**Kick-off: beetleweight combat robot**

A hobbyist who fights at weekend events needs a new robot and will rebuild it between events. We'll build three a year. It is a radio-controlled, four-wheel-drive combat robot with a spinning vertical beater.

**Class and handling**
- It must weigh no more than 1,500 g ready to fight.
- It travels in a case with room for 235 x 210 x 85 mm.
- The owner's chargers and packs are 14.8 V with XT60 connectors, so the robot must use them.

**In the arena**
- A fight lasts three minutes on one charge.
- It drives at 2.4 m/s or more. In a pushing match its tyres should slip before its motors stall.
- The beater stores at least 200 J within 3 s of starting.
- Each end of the beater's mounting must survive hits of 3 kN, up or down.
- It must get under opponents that ride 2 mm off the floor, and bear one of 1.5 kg standing on either front corner.
- It must still drive when it lands upside down.
- The arena is indoors, with a flat floor, metal chips and broken parts lying about.

**Event rules**
- All power can be cut from outside without tools.
- A light shows that the robot is live.
- Everything stops if the radio is lost.
- The beater can be locked in the pits.

**Between fights**
There are 20 minutes to change the battery and replace a wheel or a striking point, with hand tools on a pit table.

**Who makes it**
A one-person model-engineering workshop. Three robots a year justify no production tooling, and the same person makes the spares, so a broken part must be replaceable without remaking its neighbours.

**Design reasoning**

**What the fight asks for**

1. **Three loads set the sizes.** They are a 3 kN hit at one end of the beater, the beater's own spin, and 15 N of opponent on a front corner. Mass limits everything else.

**Fitting it into 1,500 g and 210 mm**

2. **Two drive motors, not four.** Each rear wheel sits on a gearmotor and drives the front wheel by belt. Two more gearmotors with controllers would add 2 x (50 + 4) = 108 g. The two belts weigh 4 g.

3. **Battery beside the weapon motor.** Both share a bay 35.8 mm long behind the front wall. With the 35 mm pack behind the motor, the robot would grow from 191 to about 226 mm and miss the case.

4. **A printed PETG tub with separate side plates.** The same tub in aluminium would weigh about twice as much (2.7 against 1.27 g/cm³). The 9 mm side plates guard wheels and belts, and unscrew without disturbing the tub. They have 15% fill to save mass.

**A beater that hits and holds together**

5. **Bar and teeth.** The bar is 7075, 106.7 x 50.8 x 19.05 mm, with a window that removes metal near the axis, where it stores little energy. Eight hardened 5/16 inch countersunk screws are the teeth, replaceable with a hex key. At full speed each pulls outward with about 0.0097 kg x 0.025 m x 2,420² = 1.4 kN, on 12 mm of thread.

6. **Belt drive.** A motor inside the beater would save the belt, but the 28 mm motor can't fit a 19 mm bar. At 1,800 rpm/V and 14.8 V the motor runs at 26,600 rpm unloaded. Pulleys of 26 and 30 teeth give the beater 23,100 rpm, or 81 m/s at the teeth. A hit that stops the beater makes the belt jump teeth, which spares the motor.

7. **Energy.** Inertia is about 1.05 x 10⁻⁴ kg m², half of it in the teeth. That stores ½ x 1.05 x 10⁻⁴ x 2,420² = 307 J, in round figures 300. The 200 J target needs 1,950 rad/s, reached in 1.05 x 10⁻⁴ x 1,950 / 0.19 N m = 1.1 s at peak torque.

8. **A fixed bolt, not a turning shaft.** A turning shaft would put the ball bearings in printed plastic. Here a grade 8 bolt stands still and ties both uprights together. Two 8 x 16 x 5 bearings sit in the bar's left end and two in the pulley on its right. Sixteen millimetres leaves 1.5 mm of bar on either side. The right pair is centred 14.7 mm from the middle of its upright, which takes 2,670 N of a 3 kN hit there. That bends the bolt to 2,670 x 14.7 / 49 mm³ = 800 MPa, against a yield of 896.

9. **Uprights.** They are solid, 9.4 mm thick and 43.4 mm deep at the root. Bending there is 3,000 x 36.3 / 2,950 mm³ = 37 MPa before the gusset helps; PETG bears 50. An aluminium bush spreads the bolt's load to 3,000 / (12 x 9.4) = 27 MPa.

10. **Tensioning.** The weapon motor stands on an aluminium angle that also takes its heat. It slides 1.5 mm forward to take the belt and 0.5 mm back to tension it. Four screws clamp it from below.

**Driving either way up**

11. **Torque.** On 57 mm wheels, 900 rpm gives 2.7 m/s. At a friction of 1, each side slips at 14.4 N / 2 x 28.5 mm = 0.21 N m. With an opponent's whole weight on one side as well, that side needs (7.2 + 14.7) N x 28.5 mm = 0.62. The gearmotor gives 0.65 at its 6 A limit.

12. **Wheels.** Polyurethane is cast round T-shaped keys on printed cores, which should keep the tyre from peeling off. The cores are coated with release wax first, so that a torn tyre can be cut out and a new one poured round the same core. Each front wheel turns on plastic bushes round a fixed axle, which slides 0.6 mm either way to tension the belt.

13. **Ears.** Upside down, the robot rests on two ears and its rear wheels, with the teeth 2.5 mm off the floor. A rod through both ears' eyes stops the beater from spinning. Alone it would leave about a quarter of a turn, enough for a tooth to catch a hand. So a 6 mm strap passes through the left ear's eye and the beater's window, between two teeth, and pulls the beater tight against the rod. Rod and strap travel in the case and come off for a fight. Neither is in the model yet.

**Getting underneath**

14. **Hinged wedgelets.** A fixed wedge low enough to touch the floor would lift the front wheels on any bump. Each hinged steel blade falls by its own weight until its 0.25 mm edge lies on the floor. It swings up 50° from its 20° slope before it meets a stop. The aluminium bracket is dovetailed into a block, and two side screws tie both to the tub.

**Power and wires**

15. **Supply.** A four-cell 850 mAh pack feeds a removable XT60 link at the rear, then a board with separate fuses for weapon and drives. The peak is 35 + 2 x 6 = 47 A, within the connector's 60 A. The power lamp is fed ahead of both fuses and shows through the clear lid; lamp and fuses are still to be modelled. The receiver's failsafe stops all three controllers.

16. **Leads.** The main leads are 14 AWG and run behind the battery. Drive leads pass through notches in the motor bays' walls, and the weapon's phase leads through a gap in the battery wall, clear of the belt.

**Making three a year**

- **Printed PETG:** tub, side plates, front blocks and wheel cores. The tub prints on its floor, so bending in the uprights runs along the layers.
- **Milled aluminium:** beater, motor angle, wedgelet brackets and cheeks. Shapes suit a few set-ups from bar.
- **Turned:** beater pulley, cap, shaft bushes, spacer, rear hubs and front axles; the hinge pins are sawn from drawn bar. Fits that must be concentric are cut in one chucking.
- **Etched:** the power board, on FR4.
- **Cut from sheet:** lid, push disc, battery pads, motor plates, cross mount and blades. The blades' bevels are then ground.
- **Cast:** tyres, poured cold round waxed cores in an open cup.
- **Bought:** motors, controllers, battery, belts, bearings, teeth and fasteners.

**Putting it together**

1. Set the threaded inserts and press in the shaft bushes.
2. Fit board, weapon controller, link socket and receiver.
3. Drop in the weapon motor with its angle and pulley, slid forward.
4. Hold the beater between the uprights, loop on the belt, pass the bolt from the left, and set 0.1 mm of end play with locknut and jam nut.
5. Pull the motor back and tighten the floor screws.
6. Fit the gearmotors, rear hubs and front axles, then each side's two wheels with their belt.
7. Add wedgelets and side plates. Push the front axles forward and tighten their screws.
8. Fit the battery, close the lid, and plug in the link last.

For service, six screws free a side plate and one more frees the rear wheel. Six screws free the lid, and a finger pushes the pack up from below.

**Check against the brief**

- **1,500 g:** 1,470 g estimated. To be weighed, since solid prints can use up half of the 30 g margin, and the vents' mesh and the metal to be added at the beater's left end come on top.
- **Case:** met, 213.4 x 191 x 74.5 mm with the blades at their longest reach.
- **14.8 V and XT60:** met.
- **Three minutes:** 80% of the pack gives 13.6 A for that long, against an estimated 12 A. To be tested.
- **2.4 m/s:** 2.7 m/s unloaded; under load to be tested.
- **Tyres slip first:** to be tested. At a friction of 1, with the opponent on one side, it takes 0.62 N m against 0.65, so a slightly better grip would stall that motor. The robot would then need stronger gearmotors or harder tyres.
- **200 J in 3 s:** 300 J unloaded, and 200 J in about 1.1 s if the peak torque lasts that long. To be tested with air drag and the pack's voltage drop.
- **3 kN hits:** to be tested. The bolt has a tenth in hand, the upright roots and the bushes' seats more. The belt's notch in the front wall is the most stressed place in the tub, so its stress must be calculated before release, and it is inspected first. A full hit will dent the small bearings, since a pair is rated for only about 1.2 kN at rest. They are changed when they feel rough; the owner must still be asked whether that will do, or bar and pulley must grow to hold larger ones.
- **Under 2 mm:** met, the edge lies on the floor.
- **1.5 kg on a corner:** strength met. The blade is weakest 1.7 mm from its edge, where it is 0.5 mm thick and sees at most 15 x 1.7 / (34 x 0.5² / 6) = 18 MPa, against a yield above 1,000. The nose may dip until the bracket, 2.8 mm up, touches the floor; to be tested.
- **Upside down:** the teeth clear the floor, but the beater then strikes downward and only the rear wheels drive. Whether they can drag the ears along is to be tested.
- **Metal chips:** missed. They can enter by the 3 mm vents and the belt's notch and short the power board, so the board needs lacquer and the vents need mesh.
- **Event rules:** the link meets the first, and the lamp will meet the second. The failsafe cuts all three motors, but nothing brakes the beater. Its run-down must be timed against the event's limit; if it is too long, the weapon needs a controller that brakes. The rod and the strap lock the beater; how firmly they hold it is to be tested at an event's inspection.
- **20 minutes:** to be timed.
- **Separate spares:** met, except for the tyres, which are to be tested. A torn one is cut off its waxed core and poured anew, so the keys alone must hold it. At 0.62 N m they press on the rubber with 29 N / (6 x 2.8 x 15 mm²) = 0.11 MPa, which is little, but that sum leaves out hits.

Another need is missed, and it is the gravest: a beater that surely holds together at full speed. Its left shaft passage probably yields locally on its first full-speed run, and a crack there could burst the beater. It is checked for cracks after every event, but the window must also be shortened at that end, at about 1.1 g per millimetre, until a stress calculation shows no yielding even at the 16.8 V of a fresh pack, which raises the pull (16.8 / 14.8)² = 1.29 times. The calculation must cover the right passage too, where the bar's end is the same 12.7 mm long. The holes of the two teeth at the left end now run out into the window; with metal below them they must be blind and stop short of the passage.

The model that follows still has the long window. I won't release it, or let the beater run at full speed, until that is put right.

design.py (build123d, millimetres) builds the pieces and their assembly, and ends with product, the parts list, where each made piece names the folder of its shop programs. Its other words: bodies: what moves as one, the first standing still; joins: how the copies of a body hold; joints: a tree, each at 0 in the pose drawn; holds_by: the pair that keeps a setting, or hand, or load; lifted: off the floor for this move; stops: copies that meet at the end of a range; couples: gears, screws, belts and cables; rolls: how it runs on the floor; cables: drawn only; order: each copy with the way it comes from, and how far; show: about six seconds of the product at work; along: threaded on before the wire is fixed; yearly: how many are made in a year; spec: the ratings, loads, sizes and flows of such a product; drives: what moves each axis. Part 1 of 3:

FILE: design.py
"""A 1.5 kg four-wheel-drive combat robot with a vertical beater.

x runs across the robot toward its left side, y toward the rear, z up from the floor; the beater turns about y = 0.
"""
import math

from build123d import *


LEFT, RIGHT = 1, -1
SIDES = (LEFT, RIGHT)
ON_BASE = (Align.CENTER, Align.CENTER, Align.MIN)
HANGING = (Align.CENTER, Align.CENTER, Align.MAX)

# Screws and inserts
CLEARANCE = {2: 2.3, 2.5: 2.8, 3: 3.3, 4: 4.4}
PITCH = {2: 0.4, 2.5: 0.45, 3: 0.5, 4: 0.7}
BUTTON_HEAD = {2.5: (4.7, 1.4, 1.5), 3: (5.7, 1.65, 2), 4: (7.6, 2.2, 2.5)}  # ISO 7380: across, high, key
INSERT_LENGTH = {2.5: 4, 4: 6}
INSERT_D = {2.5: 3.5, 4: 5}  # the hole, and the insert's core; the knurl that melts in beyond it is left off
WASHER_M3 = (7, 3.2, 0.5)  # ISO 7089: across, bore, thick
SUNK_HEAD_D = 6.72  # ISO 10642 M3
LEAD_IN = 0.3

# Toothed belts, HTD 3M
BELT_PITCH = 3
BELT_WIDTH = 4
BELT_BACK, BELT_LAND = 0.8, 0.38  # outside and inside the pitch line
BELT_TOOTH = ((0.35, 1.1), (0.65, 0.9), (0.85, 0.5), (0.92, 0))  # half a tooth: along the belt, depth
GROOVE_WIDTH, GROOVE_DEPTH = 1.9, 1.28
BEATER_TEETH, MOTOR_TEETH, WEAPON_BELT_TEETH = 30, 26, 69
WHEEL_TEETH, DRIVE_BELT_TEETH = 24, 71
MOTOR_SLACKEN, MOTOR_TIGHTEN = 1.5, 0.5  # the bulkhead slides forward to take its belt, and rearward to tension it
AXLE_TAKE_UP = 0.6  # each front axle slides so far either way to tension its belt


def pitch_radius(teeth):
    return teeth * BELT_PITCH / (2 * math.pi)


def belt_centres(teeth_1, teeth_2, belt_teeth):
    free = BELT_PITCH * (belt_teeth - (teeth_1 + teeth_2) / 2) / 2
    return free - (pitch_radius(teeth_1) - pitch_radius(teeth_2)) ** 2 / (2 * free)


# Axes
BEATER_Z = 39
MOTOR_Z = 29
WEAPON_CENTRES = belt_centres(BEATER_TEETH, MOTOR_TEETH, WEAPON_BELT_TEETH)
MOTOR_Y = math.sqrt(WEAPON_CENTRES**2 - (BEATER_Z - MOTOR_Z) ** 2)
WHEEL_D, WHEEL_WIDTH, WHEEL_X = 57, 15, 75.5
AXLE_Z = WHEEL_D / 2
FRONT_Y = 41.7
REAR_Y = FRONT_Y + belt_centres(WHEEL_TEETH, WHEEL_TEETH, DRIVE_BELT_TEETH)
HINGE_Y, HINGE_Z = -9.8, 7.3

# Tub
TUB_HALF, TUB_FRONT, TUB_REAR = 72, 36.3, 133.2
TUB_BOTTOM, FLOOR, TUB_TOP = 6, 11.5, 45.5
BAY_HALF, BAY_FRONT, BAY_REAR = 65, 40.3, 125.2
BOSS_X, FRONT_BOSS_END = 61, 54
BATTERY_WALL = (76.1, 79.1)
BATTERY_WALL_END = 55.2
DIVIDER = (-2.8, 1)
MOTOR_WALL = (93.2, 97.2)
CENTRE_WALL = (21, 25.2)
CORNER_BEVEL, CORNER_FILL = 1.8, 8
LINK_PAD_Y, LINK_PAD_X = 121.8, 10
WIRE_NOTCH, WIRE_NOTCH_DEPTH = (41, 46), 10
PHASE_GAP = (-42.5, -32)  # clears the cross mount down to the floor
BELT_NOTCH, BELT_NOTCH_Z = (-56.6, -47.6), 16.5
LID_HOLES = [(side * x, y) for side in SIDES for x, y in ((66.6, 49.5), (66.6, 86.6), (25.6, 97.6))]
LUG_X = 63
TAIL_Y, TAIL_SLOPE, TAIL_R = 152.7, 25.5, 1.5
CORNER_SEAM_X, CORNER_SEAM_Y = 31.3, 103.3
REAR_POCKET_X, REAR_POCKET_Z, REAR_POCKET_DEPTH = (17, 62), (10, 43), 4  # lighten the solid rear wall
THIN_FLOOR = 9  # under the motors and the board

# Uprights and ears
UPRIGHT_X = 62.6
UPRIGHT_FOOT_Y = -1.5
NOSE_R = 17.2
CHIN = (-12.5, 28)
EAR_ROOT_Z, EAR_FRONT_Y, EAR_REAR_Y = 53, -10, 20.3
EAR_APEX_Z, EAR_R = 84.8, 7.8
EYE_BASE, EYE_Z, EYE_APEX_Z, EYE_R = (-5.2, 16), 52.3, 73.6, (1.2, 3.6)  # a rod through both eyes locks the beater in the pits
GUSSET_WIDTH, GUSSET_LENGTH, GUSSET_TOP, ROOT_R = 5.5, 12, 37, 3

# Side plates
PLATE_X, PLATE_THICK = 97.7, 9
PLATE_FRONT, PLATE_BOTTOM, PLATE_TOP, PLATE_NOSE_R = -4.7, 2.8, 49.4, 18
BAR_FRONT = 142.2
POST_Y, POST_D = 77, 11
FRONT_HOLES = [(5, 11.7), (5, 23.7)]
REAR_HOLES = [(147, 19.6), (147, 31.6)]
PLATE_HOLES = [*FRONT_HOLES, (FRONT_Y, AXLE_Z), (POST_Y, AXLE_Z), *REAR_HOLES]
COUNTERBORE_D, COUNTERBORE_DEPTH = 8.2, 6
SEAM_WIDTH, SEAM_DEPTH = 0.6, 0.3
LID_THICK, LID_GAP, LID_NOTCH_Y, LID_REAR, LID_R = 2, 0.3, 57, 129, 1.5
VENT_SIZE, VENT_PITCH, VENT_COUNT = (18, 3), 7, 4  # in lid and floor
DRIVE_VENTS, WEAPON_VENTS, WEAPON_FLOOR_VENTS = [(side * 46, REAR_Y) for side in SIDES], (-19, MOTOR_Y), (-13.5, MOTOR_Y)

# Beater
BEATER_X = 7
BEATER_LENGTH, BEATER_HEIGHT, BEATER_THICK, BEATER_CHAMFER = 106.7, 50.8, 19.05, 10
WINDOW_LENGTH, WINDOW_HEIGHT, WINDOW_R = 81.3, 25.4, 9.5
TOOTH_PITCH, TOOTH_COUNT = 24.3, 4
TOOTH_X = [(k - (TOOTH_COUNT - 1) / 2) * TOOTH_PITCH for k in range(TOOTH_COUNT)]
INCH_D, INCH_PITCH = 7.94, 25.4 / 18  # 5/16-18 UNC
TOOTH_HEAD_D, TOOTH_HEAD_HEIGHT, TOOTH_LENGTH, TOOTH_KEY = 16.66, 5, 19.05, 4.76
WASHER_D, WASHER_BORE, WASHER_THICK = 14.8, 8.1, 2
SHAFT_LENGTH, SHAFT_THREAD, SHAFT_HEX, SHAFT_HEAD, NUT_HEIGHT = 165.1, 28, 12.7, 5.2, 6.7
SHAFT_SEAT_D, SHAFT_PASSAGE_D = 8, 8.5
JAM_NUT_HEIGHT = 4.8  # drawn tight on the locknut that sets the beater's end play
BEARING_BORE, BEARING_D, BEARING_WIDTH, INNER_RING_D, OUTER_RING_BORE = 8, 16, 5, 10.6, 11  # ball bearing 688-2Z, a pair at each end
SEAT_D, RELIEF_D, RELIEF_DEPTH = BEARING_D - 0.015, 13.5, 0.5  # N7; the shoulder touches the outer ring only
EASE_D, EASE_OFFSET, EASE_DEPTH = 15.5, 0.35, 6  # at speed a seat's mouth closes toward the teeth: it is eased there, and grips at its sides
PASSAGE_SLOT = 13  # the left passage is oblong toward the teeth, which softens its notch
SHAFT_BUSH_SEAT_D, SHAFT_BUSH_FLANGE_D, SHAFT_BUSH_FLANGE, END_PLAY = 12, 18, 1.5, 0.1
SHAFT_BUSH_D = SHAFT_BUSH_SEAT_D + 0.08
SHAFT_BUSH_REACH = UPRIGHT_X - BEATER_X - BEATER_LENGTH / 2 - END_PLAY / 2
SPACER_D, SPACER_PASSAGE_D = 10.4, 11  # spacer and bushes bear on the inner rings only

# Beater pulley and its cap
PULLEY_FLANGE_D, PULLEY_PAD_D = 32.2, 24.6
PULLEY_PAD, PULLEY_FLANGE, PULLEY_LENGTH = 0.4, 1.1, 8.5
SPIGOT_PLAY, SPIGOT_LENGTH, SEAT_ROOM = 0.04, 1.2, 0.1
PULLEY_WEB = 1.2  # the right pair of bearings stands on it, inside the pulley and close to its upright
PAIR_END = PULLEY_WEB + 2 * BEARING_WIDTH
PULLEY_SPIGOT_D, CAP_SEAT_D, CAP_SEAT_DEPTH = SEAT_D - SPIGOT_PLAY, BEARING_D + 0.02, PAIR_END + SEAT_ROOM - PULLEY_LENGTH
SEAT_DEPTH = {LEFT: 2 * BEARING_WIDTH, RIGHT: SPIGOT_LENGTH + SEAT_ROOM}  # in the beater: for the left pair, and for the pulley's spigot
PULLEY_SCREW_R, PULLEY_HOLE_D = 10.4, 3.2  # ISO 273 fine
PULLEY_PHASE = 180 / BEATER_TEETH  # a tooth stands over each screw
CAP_LENGTH, CAP_FLANGE, CAP_GROOVE, CAP_GROOVE_D = 5.5, 1.4, 1, 30.6
PULLEY_X = BEATER_X - BEATER_LENGTH / 2
CAP_X = PULLEY_X - PULLEY_LENGTH
SPACER_LENGTH = PULLEY_LENGTH + CAP_LENGTH - PAIR_END  # faced to suit the printed gap between the uprights
WEAPON_BELT_X = -52.6

# Weapon motor 2836, its cross mount, bulkhead and pulley
MOTOR_D, MOTOR_NECK_D, MOTOR_BASE, MOTOR_CAN, MOTOR_LENGTH, MOTOR_NOSE_D = 28, 25, 6, 28.5, 33, 17
MOTOR_SHAFT_D, MOTOR_SHAFT_OUT, MOTOR_SHAFT_FLAT = 4, 17, 1.6
MOTOR_HOLES = [(8, 0), (-8, 0), (0, 9.5), (0, -9.5)]  # M3 at 16 and 19
MOTOR_HOLE_DEPTH = 4
MOUNT_THICK, MOUNT_ARM, MOUNT_CIRCLE, MOUNT_DISC_D, MOUNT_BORE, MOUNT_FILLET = 3, 7, 33, 25, 8, 2
MOUNT_OFFSET = MOUNT_CIRCLE / 2 * math.cos(math.radians(45))
MOUNT_HOLES = [(a * MOUNT_OFFSET, b * MOUNT_OFFSET) for a in SIDES for b in SIDES]
BULKHEAD_X, BULKHEAD_THICK, BULKHEAD_SLOT = -48, 6, 15
BULKHEAD_FRONT, BULKHEAD_REAR = BAY_FRONT + MOTOR_SLACKEN, BATTERY_WALL[0] - MOTOR_TIGHTEN  # clear of both walls, so that it slides
BULKHEAD_PLAY, BULKHEAD_SUNK, RECESS_D, RECESS_DEPTH = 0.15, 1.2, 6, 1.8
FOOT_Z, FOOT_LENGTH, FOOT_THICK = FLOOR - BULKHEAD_SUNK, 22, 3
FLOOR_SCREWS = [(BULKHEAD_X + x, MOTOR_Y + side * 6) for x in (BULKHEAD_THICK / 2, FOOT_LENGTH - 4) for side in SIDES]
FLOOR_SCREW_SUNK, FLOOR_THREAD = 2.3, 5
MOUNT_X = BULKHEAD_X + BULKHEAD_THICK
MOTOR_X = MOUNT_X + MOUNT_THICK
PINION_FLANGE_D, PINION_FLANGE, PINION_FACE, PINION_HUB_D, PINION_HUB = 28.4, 1.1, 5, 13, 6
PINION_X = WEAPON_BELT_X + PINION_FACE / 2 + PINION_FLANGE + PINION_HUB

# Gearmotors and their plates
GEARBOX_D, GEARBOX_LENGTH, CAN_D, CAN_START, GEARMOTOR_LENGTH = 22, 27, 24.4, 31.6, 39.8
PILOT_D, PILOT_HEIGHT, GEARBOX_CIRCLE, GEARBOX_HOLE_DEPTH = 14, 2, 18, 4  # 22 mm planetary face
OUTPUT_D, OUTPUT_LENGTH, OUTPUT_FLAT, OUTPUT_FLAT_LENGTH = 4, 14, 1.5, 8
OUTPUT_RING_D, OUTPUT_RING_WIDTH = 6.5, 4  # the output bearing's inner ring, which the hub stops on
GEARMOTOR_HOLE_D, PILOT_SEAT_D = CAN_D + 1, PILOT_D + 0.1
LEAD_WAY_D = 5.6  # beside that hole, for the leads as the motor goes in
GEARBOX_HOLES = [(a * GEARBOX_CIRCLE / math.sqrt(8), b * GEARBOX_CIRCLE / math.sqrt(8)) for a in SIDES for b in SIDES]
MOTOR_PLATE_HEIGHT, MOTOR_PLATE_WIDTH, MOTOR_PLATE_THICK, MOTOR_PLATE_R = 35.5, 33, 1.5, 1.5
MOTOR_PLATE_HOLES = [(a * 13.5, b * 11.2) for a in SIDES for b in SIDES]
PLATE_SCREWS = [(REAR_Y + y, AXLE_Z + z) for z, y in MOTOR_PLATE_HOLES]

# Wheels
CORE_HUB_R, KEY_RADII, KEY_STEM, KEY_GAP, KEY_COUNT = 15.8, (20.2, 23), 3.5, 5.6, 6
KEY_RIB = 2  # a ridge along each key holds the tyre on sideways
CORE_LENGTH, CORE_TEETH_END, CORE_FLANGE_D, CORE_RIM = 21.7, 19.7, 23.4, 0.6
DRIVE_BELT_X = 93.1
HUB_HEX, HUB_LENGTH, HUB_NOSE_D, HUB_BORE_DEPTH, HUB_SET_SCREW = 12, 17, 7, 11, 6.5
HUB_PLAY, HUB_SCREW_SEAT, HUB_SCREW_RECESS_D = 0.2, 19, 8.6
HUB_BOSS = WHEEL_X - TUB_HALF - PILOT_HEIGHT
BUSH_BORE, BUSH_D, BUSH_LENGTH, BUSH_FLANGE_D, BUSH_FLANGE = 8, 10, 5.5, 15, 1  # plastic plain bush
BUSH_SEAT, BUSH_HOLE_D = 20.5, BUSH_D - 0.08
AXLE_D, AXLE_BORE, AXLE_COLLAR_D, AXLE_COLLAR = BUSH_BORE - 0.1, 4 + 2 * AXLE_TAKE_UP, 13, 2.2  # runs free in the bushes as pressed in
AXLE_IN_TUB, AXLE_SEAT_D = 1.5, 8.2
AXLE_WASHER_D, AXLE_WASHER_BORE, AXLE_WASHER_THICK, AXLE_WASHER_SUNK = 12, 4.3, 1, 0.5  # DIN 9021 M4
AXLE_PILOT, AXLE_END = AXLE_IN_TUB - 0.2, PLATE_X - TUB_HALF + AXLE_WASHER_SUNK - AXLE_WASHER_THICK

# Wedgelets
WEDGE_X = (TUB_HALF + PLATE_X) / 2
BRACKET_FRONT, BLOCK_FRONT, BLOCK_REAR, BRACKET_TOP = -5, -2.3, 11.9, 30.8
BRACKET_WIDTH, EYE_WIDTH, RIB_THICK = 25.2, 14.2, 3
DOVETAIL_NECK, DOVETAIL_WIDTH, DOVETAIL_DEPTH, DOVETAIL_ANGLE, DOVETAIL_PLAY = 10, 22.8, 12.4, 60, 0.15
DOVETAIL_POCKET_WIDTH, DOVETAIL_POCKET_DEPTH, DOVETAIL_POCKET_RIM, DOVETAIL_POCKET_R = 8, 11, 2, 3.5  # lightens the dovetail from behind
RIB_ROOT_R = 1.6
KNUCKLE_R = 4.5
BLADE_SLOPE, BLADE_GROUNDED, BLADE_DROP, BLADE_LIFT = 20, 4, 7, 50  # the edge meets the floor before the blade meets its stop
STOP_REACH = 8
BLADE_WIDTH, BLADE_THICK, BLADE_HEEL, BLADE_REACH = 34, 2, 1.3, 27.8
BLADE_BEVEL, BLADE_LAND = 12, 0.25
BLADE_NOTCH_WIDTH, BLADE_NOTCH_END = 15.6, 3
BLADE_SCREW_X, BLADE_SCREW_AHEAD = 12.45, 2.1
CHEEK_X, CHEEK_REACH, CHEEK_STEP = 7.3, 23.8, 0.3
CHEEK_WIDTH = BLADE_WIDTH / 2 - CHEEK_X
PIN_D, PIN_LENGTH, PIN_HOLE_D, PIN_SEAT_D, PIN_SEAT_DEPTH = 3.97, 31.6, 4.05, 4, 8.6  # 5/32 inch bar
PIN_NOTCH_WIDTH, PIN_NOTCH_FLOOR = 3.2, 0.5  # the blade's screws pass through the notches as cotters

# Battery, link and regulator
VOLTS = 14.8
BATTERY_SIZE, BATTERY_BEVEL = (57, 35, 31), 2
PAD_SIZE, PAD_SQUEEZED, PAD_SPACING = (24, 12, 3), 2, 36  # foam under, over and beside the pack
BATTERY_AT = (DIVIDER[1] + BATTERY_SIZE[0] / 2, (BAY_FRONT + BATTERY_WALL[0]) / 2, TUB_TOP - PAD_SQUEEZED - BATTERY_SIZE[2])
BATTERY_FLOOR, END_PAD_X, END_PAD_Z = BATTERY_AT[2] - PAD_SQUEEZED, DIVIDER[1] + BATTERY_SIZE[0] + PAD_SQUEEZED, 27
PUSH_HOLE_D, PUSH_DISC_D, PUSH_DISC_THICK, PUSH_DISC_SUNK = 15, 20, 3, 2.5  # a finger pushes the pack out from below, on a disc that shuts the hole
LEAD_BOOT = (4.4, 8, 13)
XT60_SECTION, XT60_NOSE, XT60_PINS, XT60_DEPTH = (15.8, 8.3), (14, 6.6), 7.2, 7.5
LINK_Z, LINK_BODY, LINK_BODY_LENGTH, LINK_CUP = 29.6, (18.6, 11.8), 9.8, 4
LINK_FLANGE_WIDTH, LINK_FLANGE, LINK_COLLAR, LINK_SCREWS, LINK_SCREW_SUNK = 32, 3.8, 1.4, 25, 2.7
LINK_BODY_R, LINK_WINDOW = 3.5, (16.6, 9.3)
LINK_LOOP_D, LINK_LOOP_TILT = 15, 50  # takes a finger, and hangs within the tail
REGULATOR_SIZE, REGULATOR_Y = (16, 8, 3.2), 117.3

# Distribution board, controllers and receiver
BOARD_WIDTH, BOARD_LENGTH, BOARD_THICK, BOARD_R = 40.6, 29.5, 1.6, 2
BOARD_Y, BOARD_Z, BOARD_BOSS_D = 94.5, FLOOR + 3, 7
BOARD_TOP = BOARD_Z + BOARD_THICK
BOARD_HOLES = [(side * 16.5, y) for y in (-8, 11) for side in SIDES]
BOARD_HOLE_D, MAIN_HOLE_D, WEAPON_HOLE_D, XT30_HOLE_D = 2.7, 3, 2.15, 1.8
PLUS_PAD, MINUS_PAD = (-XT60_PINS / 2, 4), (0, 11.5)
WEAPON_PADS, REGULATOR_PADS = [(-3.6, -11.8), (-9, -11.8)], [(11.5, 12), (8.5, 12)]  # plus, minus
OUTLETS = {"right": (-14, -2, 180), "left": (14, -2, 0)}  # x, y, turn
XT30_SECTION, XT30_NOSE, XT30_PINS, XT30_SOCKET, XT30_PLUG, XT30_DEPTH = (10.2, 5.2), (8.6, 3.8), 5, 4.5, 11.5, 5
WEAPON_ESC_SIZE, WEAPON_ESC_AT = (28, 13, 6), (-43, 86.2, FLOOR)
BULLETS = [(-7.8, -4.1), (-11, 0), (-7.8, 4.1)]  # the phases' sockets, on the controller
BULLET_D, BULLET_DEPTH, BULLET_SLEEVE_D, BULLET_SOCKET, BULLET_GRIP = 3.5, 6, 5, 8, 4
DRIVE_ESC_SIZE, DRIVE_ESC_X, DRIVE_ESC_Z = (24, 5, 12), 36, 20
DRIVE_ESC_Y = MOTOR_WALL[0] - DRIVE_ESC_SIZE[1] / 2
RECEIVER_SIZE, RECEIVER_Y, RECEIVER_Z = (5.6, 20, 12), 106.5, 20
RECEIVER_X = CENTRE_WALL[0] - RECEIVER_SIZE[0] / 2
CHANNEL_Y = (-7.2, -2.4, 2.4, 7.2)
SIGNAL_PLUG, SIGNAL_PLUG_OUT = (3.4, 3.8, 6), 3
SADDLE_X, SADDLE_THICK, SADDLE_Z = (27.5, 40), 2, 21.8  # the battery's connector lies here loose on its leads, and lifts out with the pack
BATTERY_SOCKET_AT = (25.5, (BATTERY_WALL[1] + MOTOR_WALL[0] - DRIVE_ESC_SIZE[1]) / 2, SADDLE_Z + XT60_SECTION[0] / 2)
XT60_LENGTH, XT60_GRIP = 16, 8
PLUG_GRIP = 0.06
MAIN_WIRE, WEAPON_WIRE, PHASE_WIRE, DRIVE_WIRE, MOTOR_WIRE, SIGNAL_WIRE = 3.5, 3, 2.6, 1.7, 1.5, 1.2  # over the silicone: 14, 16, 17, 20, 22 and 26 AWG


# ---------------------------------------------------------------- shared sketches and features
def sin(angle):
    return math.sin(math.radians(angle))


def cos(angle):
    return math.cos(math.radians(angle))


def span(u, v, mode=Mode.ADD):
    """A rectangle between two pairs of coordinates, in the open sketch."""
    with Locations((sum(u) / 2, sum(v) / 2)):
        Rectangle(abs(u[1] - u[0]), abs(v[1] - v[0]), mode=mode)


def outline(*points, mode=Mode.ADD):
    """A polygon in the open sketch, whichever way round its corners are listed."""
    area = sum(a[0] * b[1] - a[1] * b[0] for a, b in zip(points, points[1:] + points[:1]))
    Polygon(*(points if area > 0 else points[::-1]), align=None, mode=mode)


def holes(plane, places, d, amount):
    """Round holes from a plane of the open part."""
    with BuildSketch(plane) as circles:
        with Locations(*places):
            Circle(d / 2)
    extrude(circles.sketch, amount=amount, mode=Mode.SUBTRACT)


def turned(*profile, mode=Mode.ADD):
    """A profile of (radius, z) revolved about z, in the open part."""
    with BuildSketch(Plane.XZ) as section:
        outline(*profile)
    revolve(section.sketch, Axis.Z, mode=mode)


def vents(plane, centres, amount, count=VENT_COUNT):
    """Rows of cooling slots from a plane of the open part."""
    with BuildSketch(plane) as slots:
        with Locations(*centres):
            with GridLocations(VENT_PITCH, 0, count, 1):
                SlotOverall(*VENT_SIZE, rotation=90)
    extrude(slots.sketch, amount=amount, mode=Mode.SUBTRACT)


def seams(plane, lines, amount):
    """Shallow grooves between pairs of points, from a plane of the open part."""
    with BuildSketch(plane) as grooves:
        for start, end in lines:
            with Locations((Vector(start) + Vector(end)) / 2):
                Rectangle(*[abs(b - a) or SEAM_WIDTH for a, b in zip(start, end)])
    extrude(grooves.sketch, amount=amount, mode=Mode.SUBTRACT)


def key_socket(key, top, depth):
    with BuildSketch(Plane.XY.offset(top)) as hexagon:
        RegularPolygon(key / 2, 6, major_radius=False)
    extrude(hexagon.sketch, amount=-depth, mode=Mode.SUBTRACT)


def pulley_section(teeth, phase=0):
    tip = pitch_radius(teeth) - BELT_LAND
    with BuildSketch() as section:
        Circle(tip)
        with PolarLocations(tip - GROOVE_DEPTH + GROOVE_WIDTH, teeth, phase):
            SlotOverall(2 * GROOVE_WIDTH, GROOVE_WIDTH, mode=Mode.SUBTRACT)
    return section.sketch


def tail_section(start, bottom, top):
    """The chassis' side view from start rearward: both rear corners are cut off through the tub's edges."""
    slope = math.tan(math.radians(TAIL_SLOPE))
    run, back = TAIL_Y - TUB_REAR, TUB_REAR - start
    with BuildSketch() as section:
        outline((start, TUB_BOTTOM - back * slope), (TAIL_Y, TUB_BOTTOM + run * slope), (TAIL_Y, TUB_TOP - run * slope), (start, TUB_TOP + back * slope))
        fillet(section.vertices().group_by(Axis.X)[-1], TAIL_R)
        span((start, TAIL_Y), (bottom, top), Mode.INTERSECT)
    return section.sketch


def upright_section():
    middle = (EAR_FRONT_Y + EAR_REAR_Y) / 2
    with BuildSketch() as eye:
        outline((EYE_BASE[0], EYE_Z), (EYE_BASE[1], EYE_Z), (sum(EYE_BASE) / 2, EYE_APEX_Z))
        fillet(eye.vertices().group_by(Axis.Y)[0], EYE_R[0])
        fillet(eye.vertices().sort_by(Axis.Y)[-1], EYE_R[1])
    with BuildSketch() as section:
        outline((UPRIGHT_FOOT_Y, TUB_BOTTOM), (TUB_FRONT, TUB_BOTTOM), (TUB_FRONT, PLATE_TOP), (EAR_REAR_Y, EAR_ROOT_Z), (middle, EAR_APEX_Z), (EAR_FRONT_Y, EAR_ROOT_Z), CHIN)
        fillet(section.vertices().sort_by(Axis.Y)[-1], EAR_R)
        with Locations((0, BEATER_Z)):
            Circle(NOSE_R)
        span((TUB_FRONT, TUB_FRONT + ROOT_R), (TUB_TOP, TUB_TOP + ROOT_R))  # blends the step down to the tub's rim
        with Locations((TUB_FRONT + ROOT_R, TUB_TOP + ROOT_R)):
            Circle(ROOT_R, mode=Mode.SUBTRACT)
        add(eye.sketch, mode=Mode.SUBTRACT)
    return section.sketch


def dovetail_corners(play=0):
    """The bracket's dovetail seen from above, about the hinge's axis."""
    root, neck, wide = BLOCK_FRONT - HINGE_Y, DOVETAIL_NECK / 2 + play, DOVETAIL_WIDTH / 2 + play
    half = [(neck, root), (wide, root + (wide - neck) * math.tan(math.radians(DOVETAIL_ANGLE))), (wide, root + DOVETAIL_DEPTH + play)]
    return half + [(-x, y) for x, y in half[::-1]]


def keyed_section(width, height):
    """An XT connector's section: the minus end, +x, is bevelled, so that it plugs in one way only."""
    with BuildSketch() as section:
        Rectangle(width, height)
        chamfer(section.vertices().group_by(Axis.X)[-1], height * 0.3)
    return section.sketch


def core_rim():
    """A wheel core's hub with the ridged, T-shaped keys that the tyre is cast round."""
    inner, outer, middle = *KEY_RADII, WHEEL_WIDTH / 2
    with BuildPart() as rim:
        turned((inner, 0), (outer, 0), (outer, middle - KEY_RIB), (outer + KEY_RIB, middle), (outer, middle + KEY_RIB), (outer, WHEEL_WIDTH), (inner, WHEEL_WIDTH))
        with PolarLocations(outer, KEY_COUNT):
            Box(2 * KEY_GAP, KEY_GAP, WHEEL_WIDTH, align=ON_BASE, mode=Mode.SUBTRACT)
        with BuildSketch() as stems:
            with PolarLocations((CORE_HUB_R + inner) / 2, KEY_COUNT, 180 / KEY_COUNT):
                Rectangle(inner - CORE_HUB_R + 2, KEY_STEM)
            Circle(CORE_HUB_R)
        extrude(stems.sketch, amount=WHEEL_WIDTH)
    return rim.part


# ---------------------------------------------------------------- chassis
def rim_seams():
    """Where walls and bosses meet on the tub's rim."""
    half = [((BAY_HALF, TUB_FRONT + ROOT_R), (BAY_HALF, FRONT_BOSS_END + BAY_HALF - BOSS_X)), ((BAY_HALF, BATTERY_WALL[0]), (BAY_HALF, MOTOR_WALL[1])),
            ((BOSS_X, BAY_FRONT), (BAY_HALF, BAY_FRONT)), ((BOSS_X, MOTOR_WALL[0]), (BAY_HALF, MOTOR_WALL[0])),
            ((BAY_HALF, BAY_REAR), (TUB_HALF, BAY_REAR)), ((LINK_PAD_X, BAY_REAR), (CENTRE_WALL[1], BAY_REAR)), ((CENTRE_WALL[0], LINK_PAD_Y), (CENTRE_WALL[0], BAY_REAR)),
            ((CORNER_SEAM_X, MOTOR_WALL[0]), (CORNER_SEAM_X, CORNER_SEAM_Y)), ((CENTRE_WALL[0], CORNER_SEAM_Y), (CORNER_SEAM_X, CORNER_SEAM_Y))]
    both = [[(side * x, y) for x, y in line] for line in half for side in SIDES]
    return both + [[(-BAY_HALF, BATTERY_WALL[1]), (-BOSS_X, BATTERY_WALL[1])], *[[(x, y) for x in DIVIDER] for y in (BAY_FRONT, BATTERY_WALL[0])]]


def make_tub():
    bevel = BAY_HALF - BOSS_X
    half_room = [(BOSS_X, BAY_FRONT), (BOSS_X, FRONT_BOSS_END), (BAY_HALF, FRONT_BOSS_END + bevel), (BAY_HALF, BATTERY_WALL[1]), (BOSS_X, BATTERY_WALL[1] + bevel),
                 (BOSS_X, MOTOR_WALL[0]), (CENTRE_WALL[0] + CORNER_BEVEL, MOTOR_WALL[0]), (CENTRE_WALL[0], MOTOR_WALL[0] + CORNER_BEVEL),
                 (CENTRE_WALL[0], LINK_PAD_Y), (LINK_PAD_X, LINK_PAD_Y), (LINK_PAD_X, BAY_REAR)]
    motor_bay = [(BAY_HALF, MOTOR_WALL[1]), (BAY_HALF, BAY_REAR), (CENTRE_WALL[1], BAY_REAR), (CENTRE_WALL[1], MOTOR_WALL[1] + CORNER_FILL), (CENTRE_WALL[1] + CORNER_FILL, MOTOR_WALL[1])]
    board_bosses = [(x, BOARD_Y + y) for x, y in BOARD_HOLES]
    with BuildPart() as tub:
        with BuildSketch(Plane.XY.offset(TUB_BOTTOM)):
            span((-TUB_HALF, TUB_HALF), (TUB_FRONT, TUB_REAR))
        extrude(amount=TUB_TOP - TUB_BOTTOM)
        with BuildSketch(Plane.XY.offset(FLOOR)):  # the bays, less their partitions
            outline(*half_room, *[(-x, y) for x, y in half_room[::-1]])
            for side in SIDES:
                outline(*[(side * x, y) for x, y in motor_bay])
            span((-BAY_HALF, BATTERY_WALL_END), BATTERY_WALL, Mode.SUBTRACT)
            span((-BAY_HALF, -BOSS_X), (BATTERY_WALL[1], MOTOR_WALL[0]), Mode.SUBTRACT)
            span(DIVIDER, (BAY_FRONT, BATTERY_WALL[0]), Mode.SUBTRACT)
        extrude(amount=TUB_TOP, mode=Mode.SUBTRACT)
        for width, wall, bottom in ((WIRE_NOTCH, MOTOR_WALL, TUB_TOP - WIRE_NOTCH_DEPTH), ([-x for x in WIRE_NOTCH], MOTOR_WALL, TUB_TOP - WIRE_NOTCH_DEPTH), (PHASE_GAP, BATTERY_WALL, FLOOR)):
            with BuildSketch(Plane.XY.offset(bottom)):  # ways for the leads
                span(width, wall)
            extrude(amount=TUB_TOP, mode=Mode.SUBTRACT)
        with BuildSketch(Plane.XZ.offset(-BAY_FRONT)):  # the belt's way
            with Locations((sum(BELT_NOTCH) / 2, TUB_TOP)):
                SlotOverall(2 * (TUB_TOP - BELT_NOTCH_Z), BELT_NOTCH[1] - BELT_NOTCH[0], rotation=90)
        extrude(amount=BAY_FRONT - TUB_FRONT, mode=Mode.SUBTRACT)
        with BuildSketch(Plane.XY.offset(FLOOR)):
            for side in SIDES:
                outline(*[(side * x, y) for x, y in motor_bay])
            span((BULKHEAD_X + FOOT_LENGTH + 2, DIVIDER[0]), (BAY_FRONT, BATTERY_WALL[0]))
            span((-CENTRE_WALL[0], CENTRE_WALL[0]), (BATTERY_WALL[1], board_bosses[-1][1]))
        extrude(amount=THIN_FLOOR - FLOOR, mode=Mode.SUBTRACT)
        vents(Plane.XY.offset(TUB_BOTTOM), DRIVE_VENTS, FLOOR - TUB_BOTTOM)
        vents(Plane.XY.offset(TUB_BOTTOM), [WEAPON_FLOOR_VENTS], FLOOR - TUB_BOTTOM, VENT_COUNT - 1)
        with BuildSketch(Plane.XY.offset(FLOOR)):  # guides the bulkhead's foot
            span((BULKHEAD_X - BULKHEAD_PLAY, BULKHEAD_X + FOOT_LENGTH + BULKHEAD_PLAY), (BAY_FRONT, BATTERY_WALL[0]))
        extrude(amount=-BULKHEAD_SUNK, mode=Mode.SUBTRACT)
        for width, depth in ((CLEARANCE[3], FLOOR - TUB_BOTTOM), (WASHER_M3[0] + 0.4, FLOOR_SCREW_SUNK)):
            with BuildSketch(Plane.XY.offset(TUB_BOTTOM)):  # its screws' slots, reached from below with the belt on
                with Locations(*[(x, y + (MOTOR_TIGHTEN - MOTOR_SLACKEN) / 2) for x, y in FLOOR_SCREWS]):
                    SlotCenterToCenter(MOTOR_SLACKEN + MOTOR_TIGHTEN, width, rotation=90)
            extrude(amount=depth, mode=Mode.SUBTRACT)
        with BuildSketch(Plane.XY.offset(FLOOR)):  # room for the pads under the pack
            span((DIVIDER[1], END_PAD_X), (BAY_FRONT, BATTERY_WALL[0]))
        extrude(amount=BATTERY_FLOOR - FLOOR, mode=Mode.SUBTRACT)
        with BuildSketch(Plane.XY.offset(FLOOR)):  # the end pad's seat
            span((END_PAD_X, BOSS_X), (BAY_FRONT, FRONT_BOSS_END))
        extrude(amount=END_PAD_Z + PAD_SIZE[0] / 2 - FLOOR)
        with Locations((*BATTERY_AT[:2], BATTERY_FLOOR)):
            CounterBoreHole(PUSH_HOLE_D / 2, PUSH_DISC_D / 2 + 0.25, PUSH_DISC_SUNK, BATTERY_FLOOR - TUB_BOTTOM)
        with BuildSketch(Plane.XY.offset(FLOOR)):  # the saddle that the battery's connector lies on
            with Locations(*[(x, BATTERY_WALL[1]) for x in SADDLE_X]):
                Rectangle(SADDLE_THICK, XT60_SECTION[1], align=(Align.CENTER, Align.MIN))
        extrude(amount=SADDLE_Z - FLOOR)
        with BuildSketch(Plane.XY.offset(THIN_FLOOR)):  # the board's bosses
            with Locations(*board_bosses):
                Circle(BOARD_BOSS_D / 2)
        extrude(amount=BOARD_Z - THIN_FLOOR)
        holes(Plane.XY.offset(BOARD_Z), board_bosses, INSERT_D[2.5], -INSERT_LENGTH[2.5] - 1.5)
        with Locations(*[(x, y, TUB_TOP) for x, y in LID_HOLES]):
            CounterSinkHole(INSERT_D[4] / 2, INSERT_D[4] / 2 + LEAD_IN, INSERT_LENGTH[4] + 2, 90)
        seams(Plane.XY.offset(TUB_TOP), rim_seams(), -SEAM_DEPTH)
        for side in SIDES:
            face = Plane.YZ.offset(side * TUB_HALF)
            extrude(face * upright_section(), amount=TUB_HALF - UPRIGHT_X, dir=(-side, 0, 0))
            extrude(face * tail_section(TUB_REAR, TUB_BOTTOM, TUB_TOP), amount=TUB_HALF - LUG_X, dir=(-side, 0, 0))
            with BuildSketch(Plane.XY.offset(TUB_BOTTOM)):  # gusset
                outline((side * UPRIGHT_X, TUB_FRONT), (side * UPRIGHT_X, TUB_FRONT - GUSSET_LENGTH), (side * (UPRIGHT_X - GUSSET_WIDTH), TUB_FRONT))
            extrude(amount=GUSSET_TOP - TUB_BOTTOM)
            inner, ear_z, nose_y = Plane.YZ.offset(side * UPRIGHT_X), PLATE_TOP - SEAM_WIDTH / 2, CHIN[0] - SEAM_WIDTH / 2
            ear_seams = [((CHIN[0], ear_z), (TUB_FRONT, ear_z)), ((nose_y, TUB_BOTTOM), (nose_y, PLATE_TOP))]  # under the ear and behind the nose
            seams(face, ear_seams, -side * SEAM_DEPTH)
            seams(inner, ear_seams, side * SEAM_DEPTH)
            seams(Plane.XZ.offset(-MOTOR_WALL[0]), [[(side * CORNER_SEAM_X, z) for z in (FLOOR, TUB_TOP)]], -SEAM_DEPTH)
            seams(Plane.YZ.offset(side * CENTRE_WALL[0]), [[(CORNER_SEAM_Y, z) for z in (FLOOR, TUB_TOP)]], side * SEAM_DEPTH)
            with BuildSketch(Plane.YZ.offset(side * REAR_POCKET_X[0])):  # its roof slopes, and prints without support
                low, high = REAR_POCKET_Z
                outline((TUB_REAR, low), (TUB_REAR, high), (TUB_REAR - REAR_POCKET_DEPTH, high - REAR_POCKET_DEPTH), (TUB_REAR - REAR_POCKET_DEPTH, low))
            extrude(amount=side * (REAR_POCKET_X[1] - REAR_POCKET_X[0]), mode=Mode.SUBTRACT)
            holes(face, [(0, BEATER_Z)], SHAFT_BUSH_SEAT_D, -side * (TUB_HALF - UPRIGHT_X))
            holes(face, [(REAR_Y, AXLE_Z)], GEARMOTOR_HOLE_D, -side * (TUB_HALF - BAY_HALF))
            holes(face, [(REAR_Y - GEARMOTOR_HOLE_D / 2 + 1, AXLE_Z)], LEAD_WAY_D, -side * (TUB_HALF - BAY_HALF))
            holes(face, PLATE_SCREWS, INSERT_D[2.5], -side * (INSERT_LENGTH[2.5] + 1))
            holes(face, PLATE_SCREWS, CLEARANCE[2.5], -side * (TUB_HALF - BAY_HALF))
            holes(face, [*FRONT_HOLES, (POST_Y, AXLE_Z), *REAR_HOLES], INSERT_D[4], -side * (INSERT_LENGTH[4] + 1))
            holes(face, [*FRONT_HOLES, *REAR_HOLES], CLEARANCE[4], -side * (TUB_HALF - UPRIGHT_X))
            with BuildSketch(face):  # the front axle slides in its seat
                with Locations((FRONT_Y, AXLE_Z)):
                    SlotCenterToCenter(2 * AXLE_TAKE_UP, AXLE_SEAT_D)
            extrude(amount=-side * AXLE_IN_TUB, mode=Mode.SUBTRACT)
            holes(face, [(FRONT_Y, AXLE_Z)], INSERT_D[4], -side * (AXLE_IN_TUB + INSERT_LENGTH[4] + 1))
        rear = Plane.XZ.offset(-TUB_REAR)
        with BuildSketch(rear):  # the link's window
            with Locations((0, LINK_Z)):
                Rectangle(*LINK_WINDOW)
        extrude(amount=TUB_REAR - BAY_REAR, mode=Mode.SUBTRACT)
        link_screws = [(side * LINK_SCREWS / 2, LINK_Z) for side in SIDES]
        holes(rear, link_screws, CLEARANCE[2.5], TUB_REAR - LINK_PAD_Y)
        holes(rear, link_screws, BUTTON_HEAD[2.5][0] + 0.5, LINK_SCREW_SUNK)
    return tub.part


def make_side_plate_left():
    """x and y are the robot's y and z; z = 0 is the inner face."""
    reach = PLATE_X - TUB_HALF
    with BuildPart() as plate:
        with BuildSketch() as side_view:
            add(tail_section(PLATE_FRONT, PLATE_BOTTOM, PLATE_TOP))
            fillet(side_view.vertices().group_by(Axis.X)[0].sort_by(Axis.Y)[-1], PLATE_NOSE_R)
        extrude(amount=PLATE_THICK)
        with BuildSketch():  # the rear bar and the middle post reach across the wheels
            add(tail_section(BAR_FRONT, PLATE_BOTTOM, PLATE_TOP))
            with Locations((POST_Y, AXLE_Z)):
                Circle(POST_D / 2)
        extrude(amount=-reach)
        outside = Plane.XY.offset(PLATE_THICK)
        holes(outside, PLATE_HOLES, CLEARANCE[4], -PLATE_THICK - reach)
        holes(outside, PLATE_HOLES, COUNTERBORE_D, -COUNTERBORE_DEPTH)
        holes(Plane.XY, [(FRONT_Y, AXLE_Z)], AXLE_WASHER_D + 0.3, AXLE_WASHER_SUNK)
        seams(outside, [((TUB_REAR, PLATE_BOTTOM), (TUB_REAR, PLATE_TOP))], -SEAM_DEPTH)  # round the root of the tail
        for height, beyond in ((TUB_TOP - SEAM_DEPTH, PLATE_TOP), (TUB_BOTTOM + SEAM_DEPTH, PLATE_BOTTOM)):
            seams(Plane.XZ.offset(-height), [((TUB_REAR, 0), (TUB_REAR, PLATE_THICK))], height - beyond)
    return plate.part


def make_side_plate_right():
    with BuildPart() as plate:
        add(make_side_plate_left())
        mirror(about=Plane.XY, mode=Mode.REPLACE)
    return plate.part


def lid_corners():
    half, front, step = TUB_HALF - LID_GAP, TUB_FRONT + LID_GAP, UPRIGHT_X - LID_GAP
    behind = front + ROOT_R + LID_GAP  # clear of the uprights' roots
    return [(-half, behind), (BELT_NOTCH[0], behind), (BELT_NOTCH[0], LID_NOTCH_Y), (BELT_NOTCH[1], LID_NOTCH_Y), (BELT_NOTCH[1], front), (step, front), (step, behind),
            (half, behind), (half, LID_REAR), (-half, LID_REAR)]


def make_lid():
    with BuildPart() as lid:
        with BuildSketch() as plan:
            outline(*lid_corners())
            fillet(plan.vertices(), LID_R)
        extrude(amount=LID_THICK)
        holes(Plane.XY, LID_HOLES, CLEARANCE[4], LID_THICK)
        vents(Plane.XY, [*DRIVE_VENTS, WEAPON_VENTS, (0, BOARD_Y), WEAPON_ESC_AT[:2]], LID_THICK)
    return lid.part


def make_push_disc():
    with BuildPart() as disc:
        Cylinder(PUSH_DISC_D / 2, PUSH_DISC_THICK, align=ON_BASE)
    return disc.part


def bulkhead_extent():
    """Front, rear, bottom and top, from the weapon motor's axis."""
    return BULKHEAD_FRONT - MOTOR_Y, BULKHEAD_REAR - MOTOR_Y, FOOT_Z - MOTOR_Z, TUB_TOP - MOTOR_Z


def make_bulkhead():
    """An angle that carries the weapon motor and spreads its heat. x runs toward the rear, y up; z = 0 is the pulley's side."""
    front, rear, bottom, top = bulkhead_extent()
    with BuildPart() as bulkhead:
        with BuildSketch():
            span((front, rear), (bottom, top))
            Circle(BULKHEAD_SLOT / 2, mode=Mode.SUBTRACT)
            span((-BULKHEAD_SLOT / 2, BULKHEAD_SLOT / 2), (0, top), Mode.SUBTRACT)
        extrude(amount=BULKHEAD_THICK)
        with BuildSketch():  # the foot, under the motor
            span((front, rear), (bottom, bottom + FOOT_THICK))
        extrude(amount=FOOT_LENGTH)
        holes(Plane.XY, MOUNT_HOLES, CLEARANCE[3], BULKHEAD_THICK)
        with BuildSketch():  # the screws' heads lie below the pulley's flange; the rear recesses run out
            with Locations(*MOUNT_HOLES):
                Circle(RECESS_D / 2)
            for side in SIDES:
                span((MOUNT_OFFSET, rear), (side * MOUNT_OFFSET - RECESS_D / 2, side * MOUNT_OFFSET + RECESS_D / 2))
        extrude(amount=RECESS_DEPTH, mode=Mode.SUBTRACT)
        holes(Plane.XZ.offset(-bottom), [(y - MOTOR_Y, x - BULKHEAD_X) for x, y in FLOOR_SCREWS], 3, -FLOOR_THREAD)
    return bulkhead.part


# ---------------------------------------------------------------- weapon
def make_beater():
    with BuildPart() as beater:
        with BuildSketch(Plane.XZ) as face:
            Rectangle(BEATER_LENGTH, BEATER_HEIGHT)
            chamfer(face.vertices(), BEATER_CHAMFER)
            RectangleRounded(WINDOW_LENGTH, WINDOW_HEIGHT, WINDOW_R, mode=Mode.SUBTRACT)
        extrude(amount=BEATER_THICK / 2, both=True)
        for side in SIDES:
            holes(Plane.XY, [(x, 0) for x in TOOTH_X], INCH_D, side * BEATER_HEIGHT / 2)
            with Locations(Location((side * BEATER_LENGTH / 2, 0, 0), (0, side * 90, 0))):  # seats
                CounterSinkHole(SEAT_D / 2, SEAT_D / 2 + LEAD_IN, SEAT_DEPTH[side], 90)
            for way in SIDES:
                holes(Plane.YZ.offset(side * BEATER_LENGTH / 2), [(0, way * EASE_OFFSET)], EASE_D, -side * min(EASE_DEPTH, SEAT_DEPTH[side]))
        left_end = Plane.YZ.offset(BEATER_LENGTH / 2)
        holes(left_end, [(0, 0)], RELIEF_D, -SEAT_DEPTH[LEFT] - RELIEF_DEPTH)
        with BuildSketch(left_end):
            SlotOverall(PASSAGE_SLOT, SHAFT_PASSAGE_D, rotation=90)
        extrude(amount=-BEATER_LENGTH / 2, mode=Mode.SUBTRACT)
        holes(Plane.YZ, [(0, 0)], SHAFT_PASSAGE_D, -BEATER_LENGTH / 2)
        holes(Plane.YZ.offset(-BEATER_LENGTH / 2), [(0, side * PULLEY_SCREW_R) for side in SIDES], 3, BEATER_LENGTH / 2 + TOOTH_X[0])
    return beater.part


def make_beater_pulley():
    """Holds the right pair of bearings. z = 0 bears on the beater's end, and the spigot enters its seat."""
    teeth_start, spigot, seat_depth = PULLEY_PAD + PULLEY_FLANGE, PULLEY_SPIGOT_D / 2, PULLEY_LENGTH - PULLEY_WEB
    with BuildPart() as pulley:
        turned((0, -SPIGOT_LENGTH), (spigot - LEAD_IN, -SPIGOT_LENGTH), (spigot, LEAD_IN - SPIGOT_LENGTH), (spigot, 0), (PULLEY_PAD_D / 2, 0),
               (PULLEY_PAD_D / 2, PULLEY_PAD), (PULLEY_FLANGE_D / 2, PULLEY_PAD), (PULLEY_FLANGE_D / 2, teeth_start), (0, teeth_start))
        extrude(Plane.XY.offset(teeth_start) * pulley_section(BEATER_TEETH, PULLEY_PHASE), amount=PULLEY_LENGTH - teeth_start)
        Hole(SHAFT_PASSAGE_D / 2)
        with Locations((0, 0, PULLEY_LENGTH)):
            CounterSinkHole(SEAT_D / 2, SEAT_D / 2 + LEAD_IN, seat_depth, 90)
            Cylinder(RELIEF_D / 2, seat_depth + RELIEF_DEPTH, align=HANGING, mode=Mode.SUBTRACT)
        holes(Plane.XY, [(side * PULLEY_SCREW_R, 0) for side in SIDES], PULLEY_HOLE_D, PULLEY_LENGTH)
    return pulley.part


def make_pulley_cap():
    """The pulley's outer flange; it is centred on the outer bearing, and shuts the pair in."""
    rim, seat, groove_end = PULLEY_FLANGE_D / 2, CAP_SEAT_D / 2, CAP_FLANGE + CAP_GROOVE
    with BuildPart() as cap:
        turned((0, CAP_SEAT_DEPTH), (seat, CAP_SEAT_DEPTH), (seat, LEAD_IN), (seat + LEAD_IN, 0), (rim - LEAD_IN, 0), (rim, LEAD_IN),
               (rim, CAP_FLANGE), (CAP_GROOVE_D / 2, CAP_FLANGE), (CAP_GROOVE_D / 2, groove_end), (rim, groove_end), (rim, CAP_LENGTH), (0, CAP_LENGTH))
        Hole(SPACER_PASSAGE_D / 2)
        with Locations(*[(side * PULLEY_SCREW_R, 0, CAP_LENGTH) for side in SIDES]):
            CounterSinkHole(PULLEY_HOLE_D / 2, SUNK_HEAD_D / 2 + 0.1, CAP_LENGTH, 90)
    return cap.part


def make_shaft_bush():
    """Spreads the shaft's load in an upright. z = 0 is the upright's inner face; the nose meets the bearings' inner rings."""
    body, flange, nose, length = SHAFT_BUSH_D / 2, SHAFT_BUSH_FLANGE_D / 2, SPACER_D / 2, TUB_HALF - UPRIGHT_X
    with BuildPart() as bush:
        turned((0, -SHAFT_BUSH_REACH), (nose, -SHAFT_BUSH_REACH), (nose, -SHAFT_BUSH_FLANGE), (flange, -SHAFT_BUSH_FLANGE), (flange, 0), (body, 0), (body, length - LEAD_IN), (body - LEAD_IN, length), (0, length))
        with Locations((0, 0, length)):
            CounterSinkHole(SHAFT_SEAT_D / 2, SHAFT_SEAT_D / 2 + LEAD_IN, length + SHAFT_BUSH_REACH, 90)
    return bush.part


def make_shaft_spacer():
    """Stands still inside the cap, between the right bush and its bearings."""
    with BuildPart() as spacer:
        Cylinder(SPACER_D / 2, SPACER_LENGTH, align=ON_BASE)
        with Locations((0, 0, SPACER_LENGTH)):
            CounterSinkHole(SHAFT_SEAT_D / 2, SHAFT_SEAT_D / 2 + LEAD_IN, SPACER_LENGTH, 90)
    return spacer.part

def make_cross_mount():
    """z = 0 lies on the bulkhead; the motor stands on the other face."""
    with BuildPart() as mount:
        with BuildSketch() as cross:
            Circle(MOUNT_DISC_D / 2)
            for turn in (0, 90):
                SlotCenterToCenter(MOUNT_CIRCLE, MOUNT_ARM, rotation=turn)
            fillet([v for v in cross.vertices() if abs(math.hypot(v.X, v.Y) - MOUNT_DISC_D / 2) < 0.01], MOUNT_FILLET)
            Circle(MOUNT_BORE / 2, mode=Mode.SUBTRACT)
            with PolarLocations(MOUNT_CIRCLE / 2, 4):  # tapped M3
                Circle(1.5, mode=Mode.SUBTRACT)
        extrude(amount=MOUNT_THICK)
        with Locations(*[Location((x, y, 0), (180, 0, 0)) for x, y in MOTOR_HOLES]):
            CounterSinkHole(CLEARANCE[3] / 2, SUNK_HEAD_D / 2, MOUNT_THICK, 90)
    return mount.part


# ---------------------------------------------------------------- drive
def make_motor_plate():
    with BuildPart() as plate:
        with BuildSketch():
            RectangleRounded(MOTOR_PLATE_HEIGHT, MOTOR_PLATE_WIDTH, MOTOR_PLATE_R)
            Circle(PILOT_SEAT_D / 2, mode=Mode.SUBTRACT)
        extrude(amount=MOTOR_PLATE_THICK)
        holes(Plane.XY, MOTOR_PLATE_HOLES, CLEARANCE[2.5], MOTOR_PLATE_THICK)
        holes(Plane.XY, GEARBOX_HOLES, CLEARANCE[2], MOTOR_PLATE_THICK)
    return plate.part


def wheel_core(phase):
    """Core and pulley in one, z = 0 on the inner face. The flange's cone prints without support."""
    root = pitch_radius(WHEEL_TEETH) - BELT_LAND - GROOVE_DEPTH + 0.1
    with BuildPart() as core:
        add(core_rim())
        extrude(Plane.XY.offset(WHEEL_WIDTH) * pulley_section(WHEEL_TEETH, phase), amount=CORE_LENGTH - WHEEL_WIDTH)
        turned((0, CORE_TEETH_END), (root, CORE_TEETH_END), (CORE_FLANGE_D / 2, CORE_LENGTH - CORE_RIM), (CORE_FLANGE_D / 2, CORE_LENGTH), (0, CORE_LENGTH))
    return core.part


def hub_envelope(play=0, nose_d=HUB_NOSE_D):
    """The hub's hexagon with its 45 degree nose, which centres the wheel."""
    wide, length = HUB_HEX * 0.65, HUB_LENGTH + (HUB_NOSE_D - nose_d) / 2
    with BuildPart() as hub:
        with BuildSketch():
            RegularPolygon((HUB_HEX + play) / 2, 6, major_radius=False, rotation=30)
        extrude(amount=length + 1)
        turned((0, -1), (wide, -1), (wide, length - wide + nose_d / 2), (nose_d / 2, length), (0, length), mode=Mode.INTERSECT)
    return hub.part


def make_rear_core():
    with BuildPart() as core:
        add(wheel_core(0))
        add(hub_envelope(HUB_PLAY, CLEARANCE[4] - 0.4), mode=Mode.SUBTRACT)
        with BuildSketch():  # lead-in for the hub
            RegularPolygon((HUB_HEX + HUB_PLAY) / 2 + 0.5, 6, major_radius=False, rotation=30)
        extrude(amount=1, taper=45, mode=Mode.SUBTRACT)
        with Locations((0, 0, CORE_LENGTH)):
            CounterBoreHole(CLEARANCE[4] / 2, HUB_SCREW_RECESS_D / 2, CORE_LENGTH - HUB_SCREW_SEAT)
    return core.part


def make_front_core():
    with BuildPart() as core:
        add(wheel_core(180 / WHEEL_TEETH))
        bore, recess = BUSH_HOLE_D / 2, BUSH_FLANGE_D / 2 + 0.15
        turned((0, 0), (bore + LEAD_IN, 0), (bore, LEAD_IN), (bore, BUSH_SEAT - LEAD_IN), (bore + LEAD_IN, BUSH_SEAT), (recess, BUSH_SEAT), (recess, CORE_LENGTH), (0, CORE_LENGTH), mode=Mode.SUBTRACT)
    return core.part


def make_tyre():
    with BuildPart() as tyre:
        Cylinder(WHEEL_D / 2, WHEEL_WIDTH, align=ON_BASE)
        add(core_rim(), mode=Mode.SUBTRACT)
    return tyre.part


def make_rear_hub():
    with BuildPart() as hub:
        add(hub_envelope())
        Cylinder(OUTPUT_RING_D / 2, HUB_BOSS, align=HANGING)  # pushed home, it sets the wheel's place and takes side hits
        with Locations(Location((0, 0, -HUB_BOSS), (180, 0, 0))):  # reamed for the shaft, tapped M4 beyond it
            CounterSinkHole(OUTPUT_D / 2, OUTPUT_D / 2 + LEAD_IN, HUB_BOSS + HUB_LENGTH, 90)
        holes(Plane.YZ, [(0, HUB_SET_SCREW)], 3, HUB_HEX)
    return hub.part


def make_front_axle():
    """A sleeve that the side screw clamps between tub and washer; the wheel has 0.5 of end play. z = 0 on the tub's wall.

    With that screw slack the wheel is pushed forward until the belt is taut, and the screw is tightened from outside."""
    r = AXLE_D / 2
    with BuildPart() as axle:
        turned((0, -AXLE_PILOT), (r - LEAD_IN, -AXLE_PILOT), (r, LEAD_IN - AXLE_PILOT), (r, 0), (AXLE_COLLAR_D / 2, 0), (AXLE_COLLAR_D / 2, AXLE_COLLAR),
               (r, AXLE_COLLAR), (r, AXLE_END - LEAD_IN), (r - LEAD_IN, AXLE_END), (0, AXLE_END))
        Hole(AXLE_BORE / 2)
    return axle.part


# ---------------------------------------------------------------- wedgelets, all about the hinge's axis
def eye_points():
    """Side view of the bracket's eye and ribs: rib top, eye top, start and end of the stop, foot."""
    face, slope = BRACKET_FRONT - HINGE_Y, BLADE_SLOPE + BLADE_DROP
    touch = (-KNUCKLE_R * sin(slope), KNUCKLE_R * cos(slope))
    nose = (touch[0] - STOP_REACH * cos(slope), touch[1] - STOP_REACH * sin(slope))
    return [(face, BRACKET_TOP - HINGE_Z), (0, KNUCKLE_R), touch, nose, (nose[0], -KNUCKLE_R), (face, -KNUCKLE_R)]


def eye_section():
    rib_top, eye_top, touch, nose, toe, heel = eye_points()
    with BuildSketch() as section:
        with BuildLine():
            Polyline(touch, nose, toe, heel, rib_top, eye_top)
            RadiusArc(eye_top, touch, -KNUCKLE_R)
        make_face()
        fillet(section.vertices().sort_by_distance((*eye_top, 0))[0], RIB_ROOT_R)
    return section.sketch


def dovetail_pocket():
    """The pocket in the dovetail's back, drawn in place."""
    back, height = BLOCK_FRONT - HINGE_Y + DOVETAIL_DEPTH, BRACKET_TOP - HINGE_Z + KNUCKLE_R
    with BuildSketch(Plane.XZ.offset(-back)) as pocket:
        with Locations((0, height / 2 - KNUCKLE_R)):
            RectangleRounded(DOVETAIL_POCKET_WIDTH, height - 2 * DOVETAIL_POCKET_RIM, DOVETAIL_POCKET_R)
    return pocket.sketch


def make_wedge_bracket():
    rib_top, *_, heel = eye_points()
    between = EYE_WIDTH - 2 * RIB_THICK
    with BuildPart() as bracket:
        with BuildSketch(Plane.YZ):
            add(eye_section())
        extrude(amount=EYE_WIDTH / 2, both=True)
        with BuildSketch(Plane.XZ.offset(-heel[0])) as gap:  # between the ribs
            span((-between / 2, between / 2), (KNUCKLE_R, BRACKET_TOP))
            fillet(gap.vertices().group_by(Axis.Y)[0], RIB_ROOT_R)
        extrude(amount=BLADE_REACH, mode=Mode.SUBTRACT)
        with BuildSketch(Plane.XY.offset(-KNUCKLE_R)):
            span((-BRACKET_WIDTH / 2, BRACKET_WIDTH / 2), (heel[0], BLOCK_FRONT - HINGE_Y))
            outline(*dovetail_corners())
        extrude(amount=rib_top[1] + KNUCKLE_R)
        extrude(dovetail_pocket(), amount=DOVETAIL_POCKET_DEPTH, mode=Mode.SUBTRACT)
        flank = Plane.YZ.offset(-BRACKET_WIDTH / 2)
        holes(flank, [(0, 0)], PIN_HOLE_D, BRACKET_WIDTH)
        holes(flank, [(y - HINGE_Y, z - HINGE_Z) for y, z in FRONT_HOLES], CLEARANCE[4], BRACKET_WIDTH)
    return bracket.part


def make_front_block():
    half = (PLATE_X - TUB_HALF) / 2
    with BuildPart() as block:
        with BuildSketch(Plane.XY.offset(-KNUCKLE_R)):
            span((-half, half), (BLOCK_FRONT - HINGE_Y, BLOCK_REAR - HINGE_Y))
            outline(*dovetail_corners(DOVETAIL_PLAY), mode=Mode.SUBTRACT)
        extrude(amount=BRACKET_TOP - HINGE_Z + KNUCKLE_R)
        holes(Plane.YZ.offset(-half), [(y - HINGE_Y, z - HINGE_Z) for y, z in FRONT_HOLES], CLEARANCE[4], 2 * half)
    return block.part
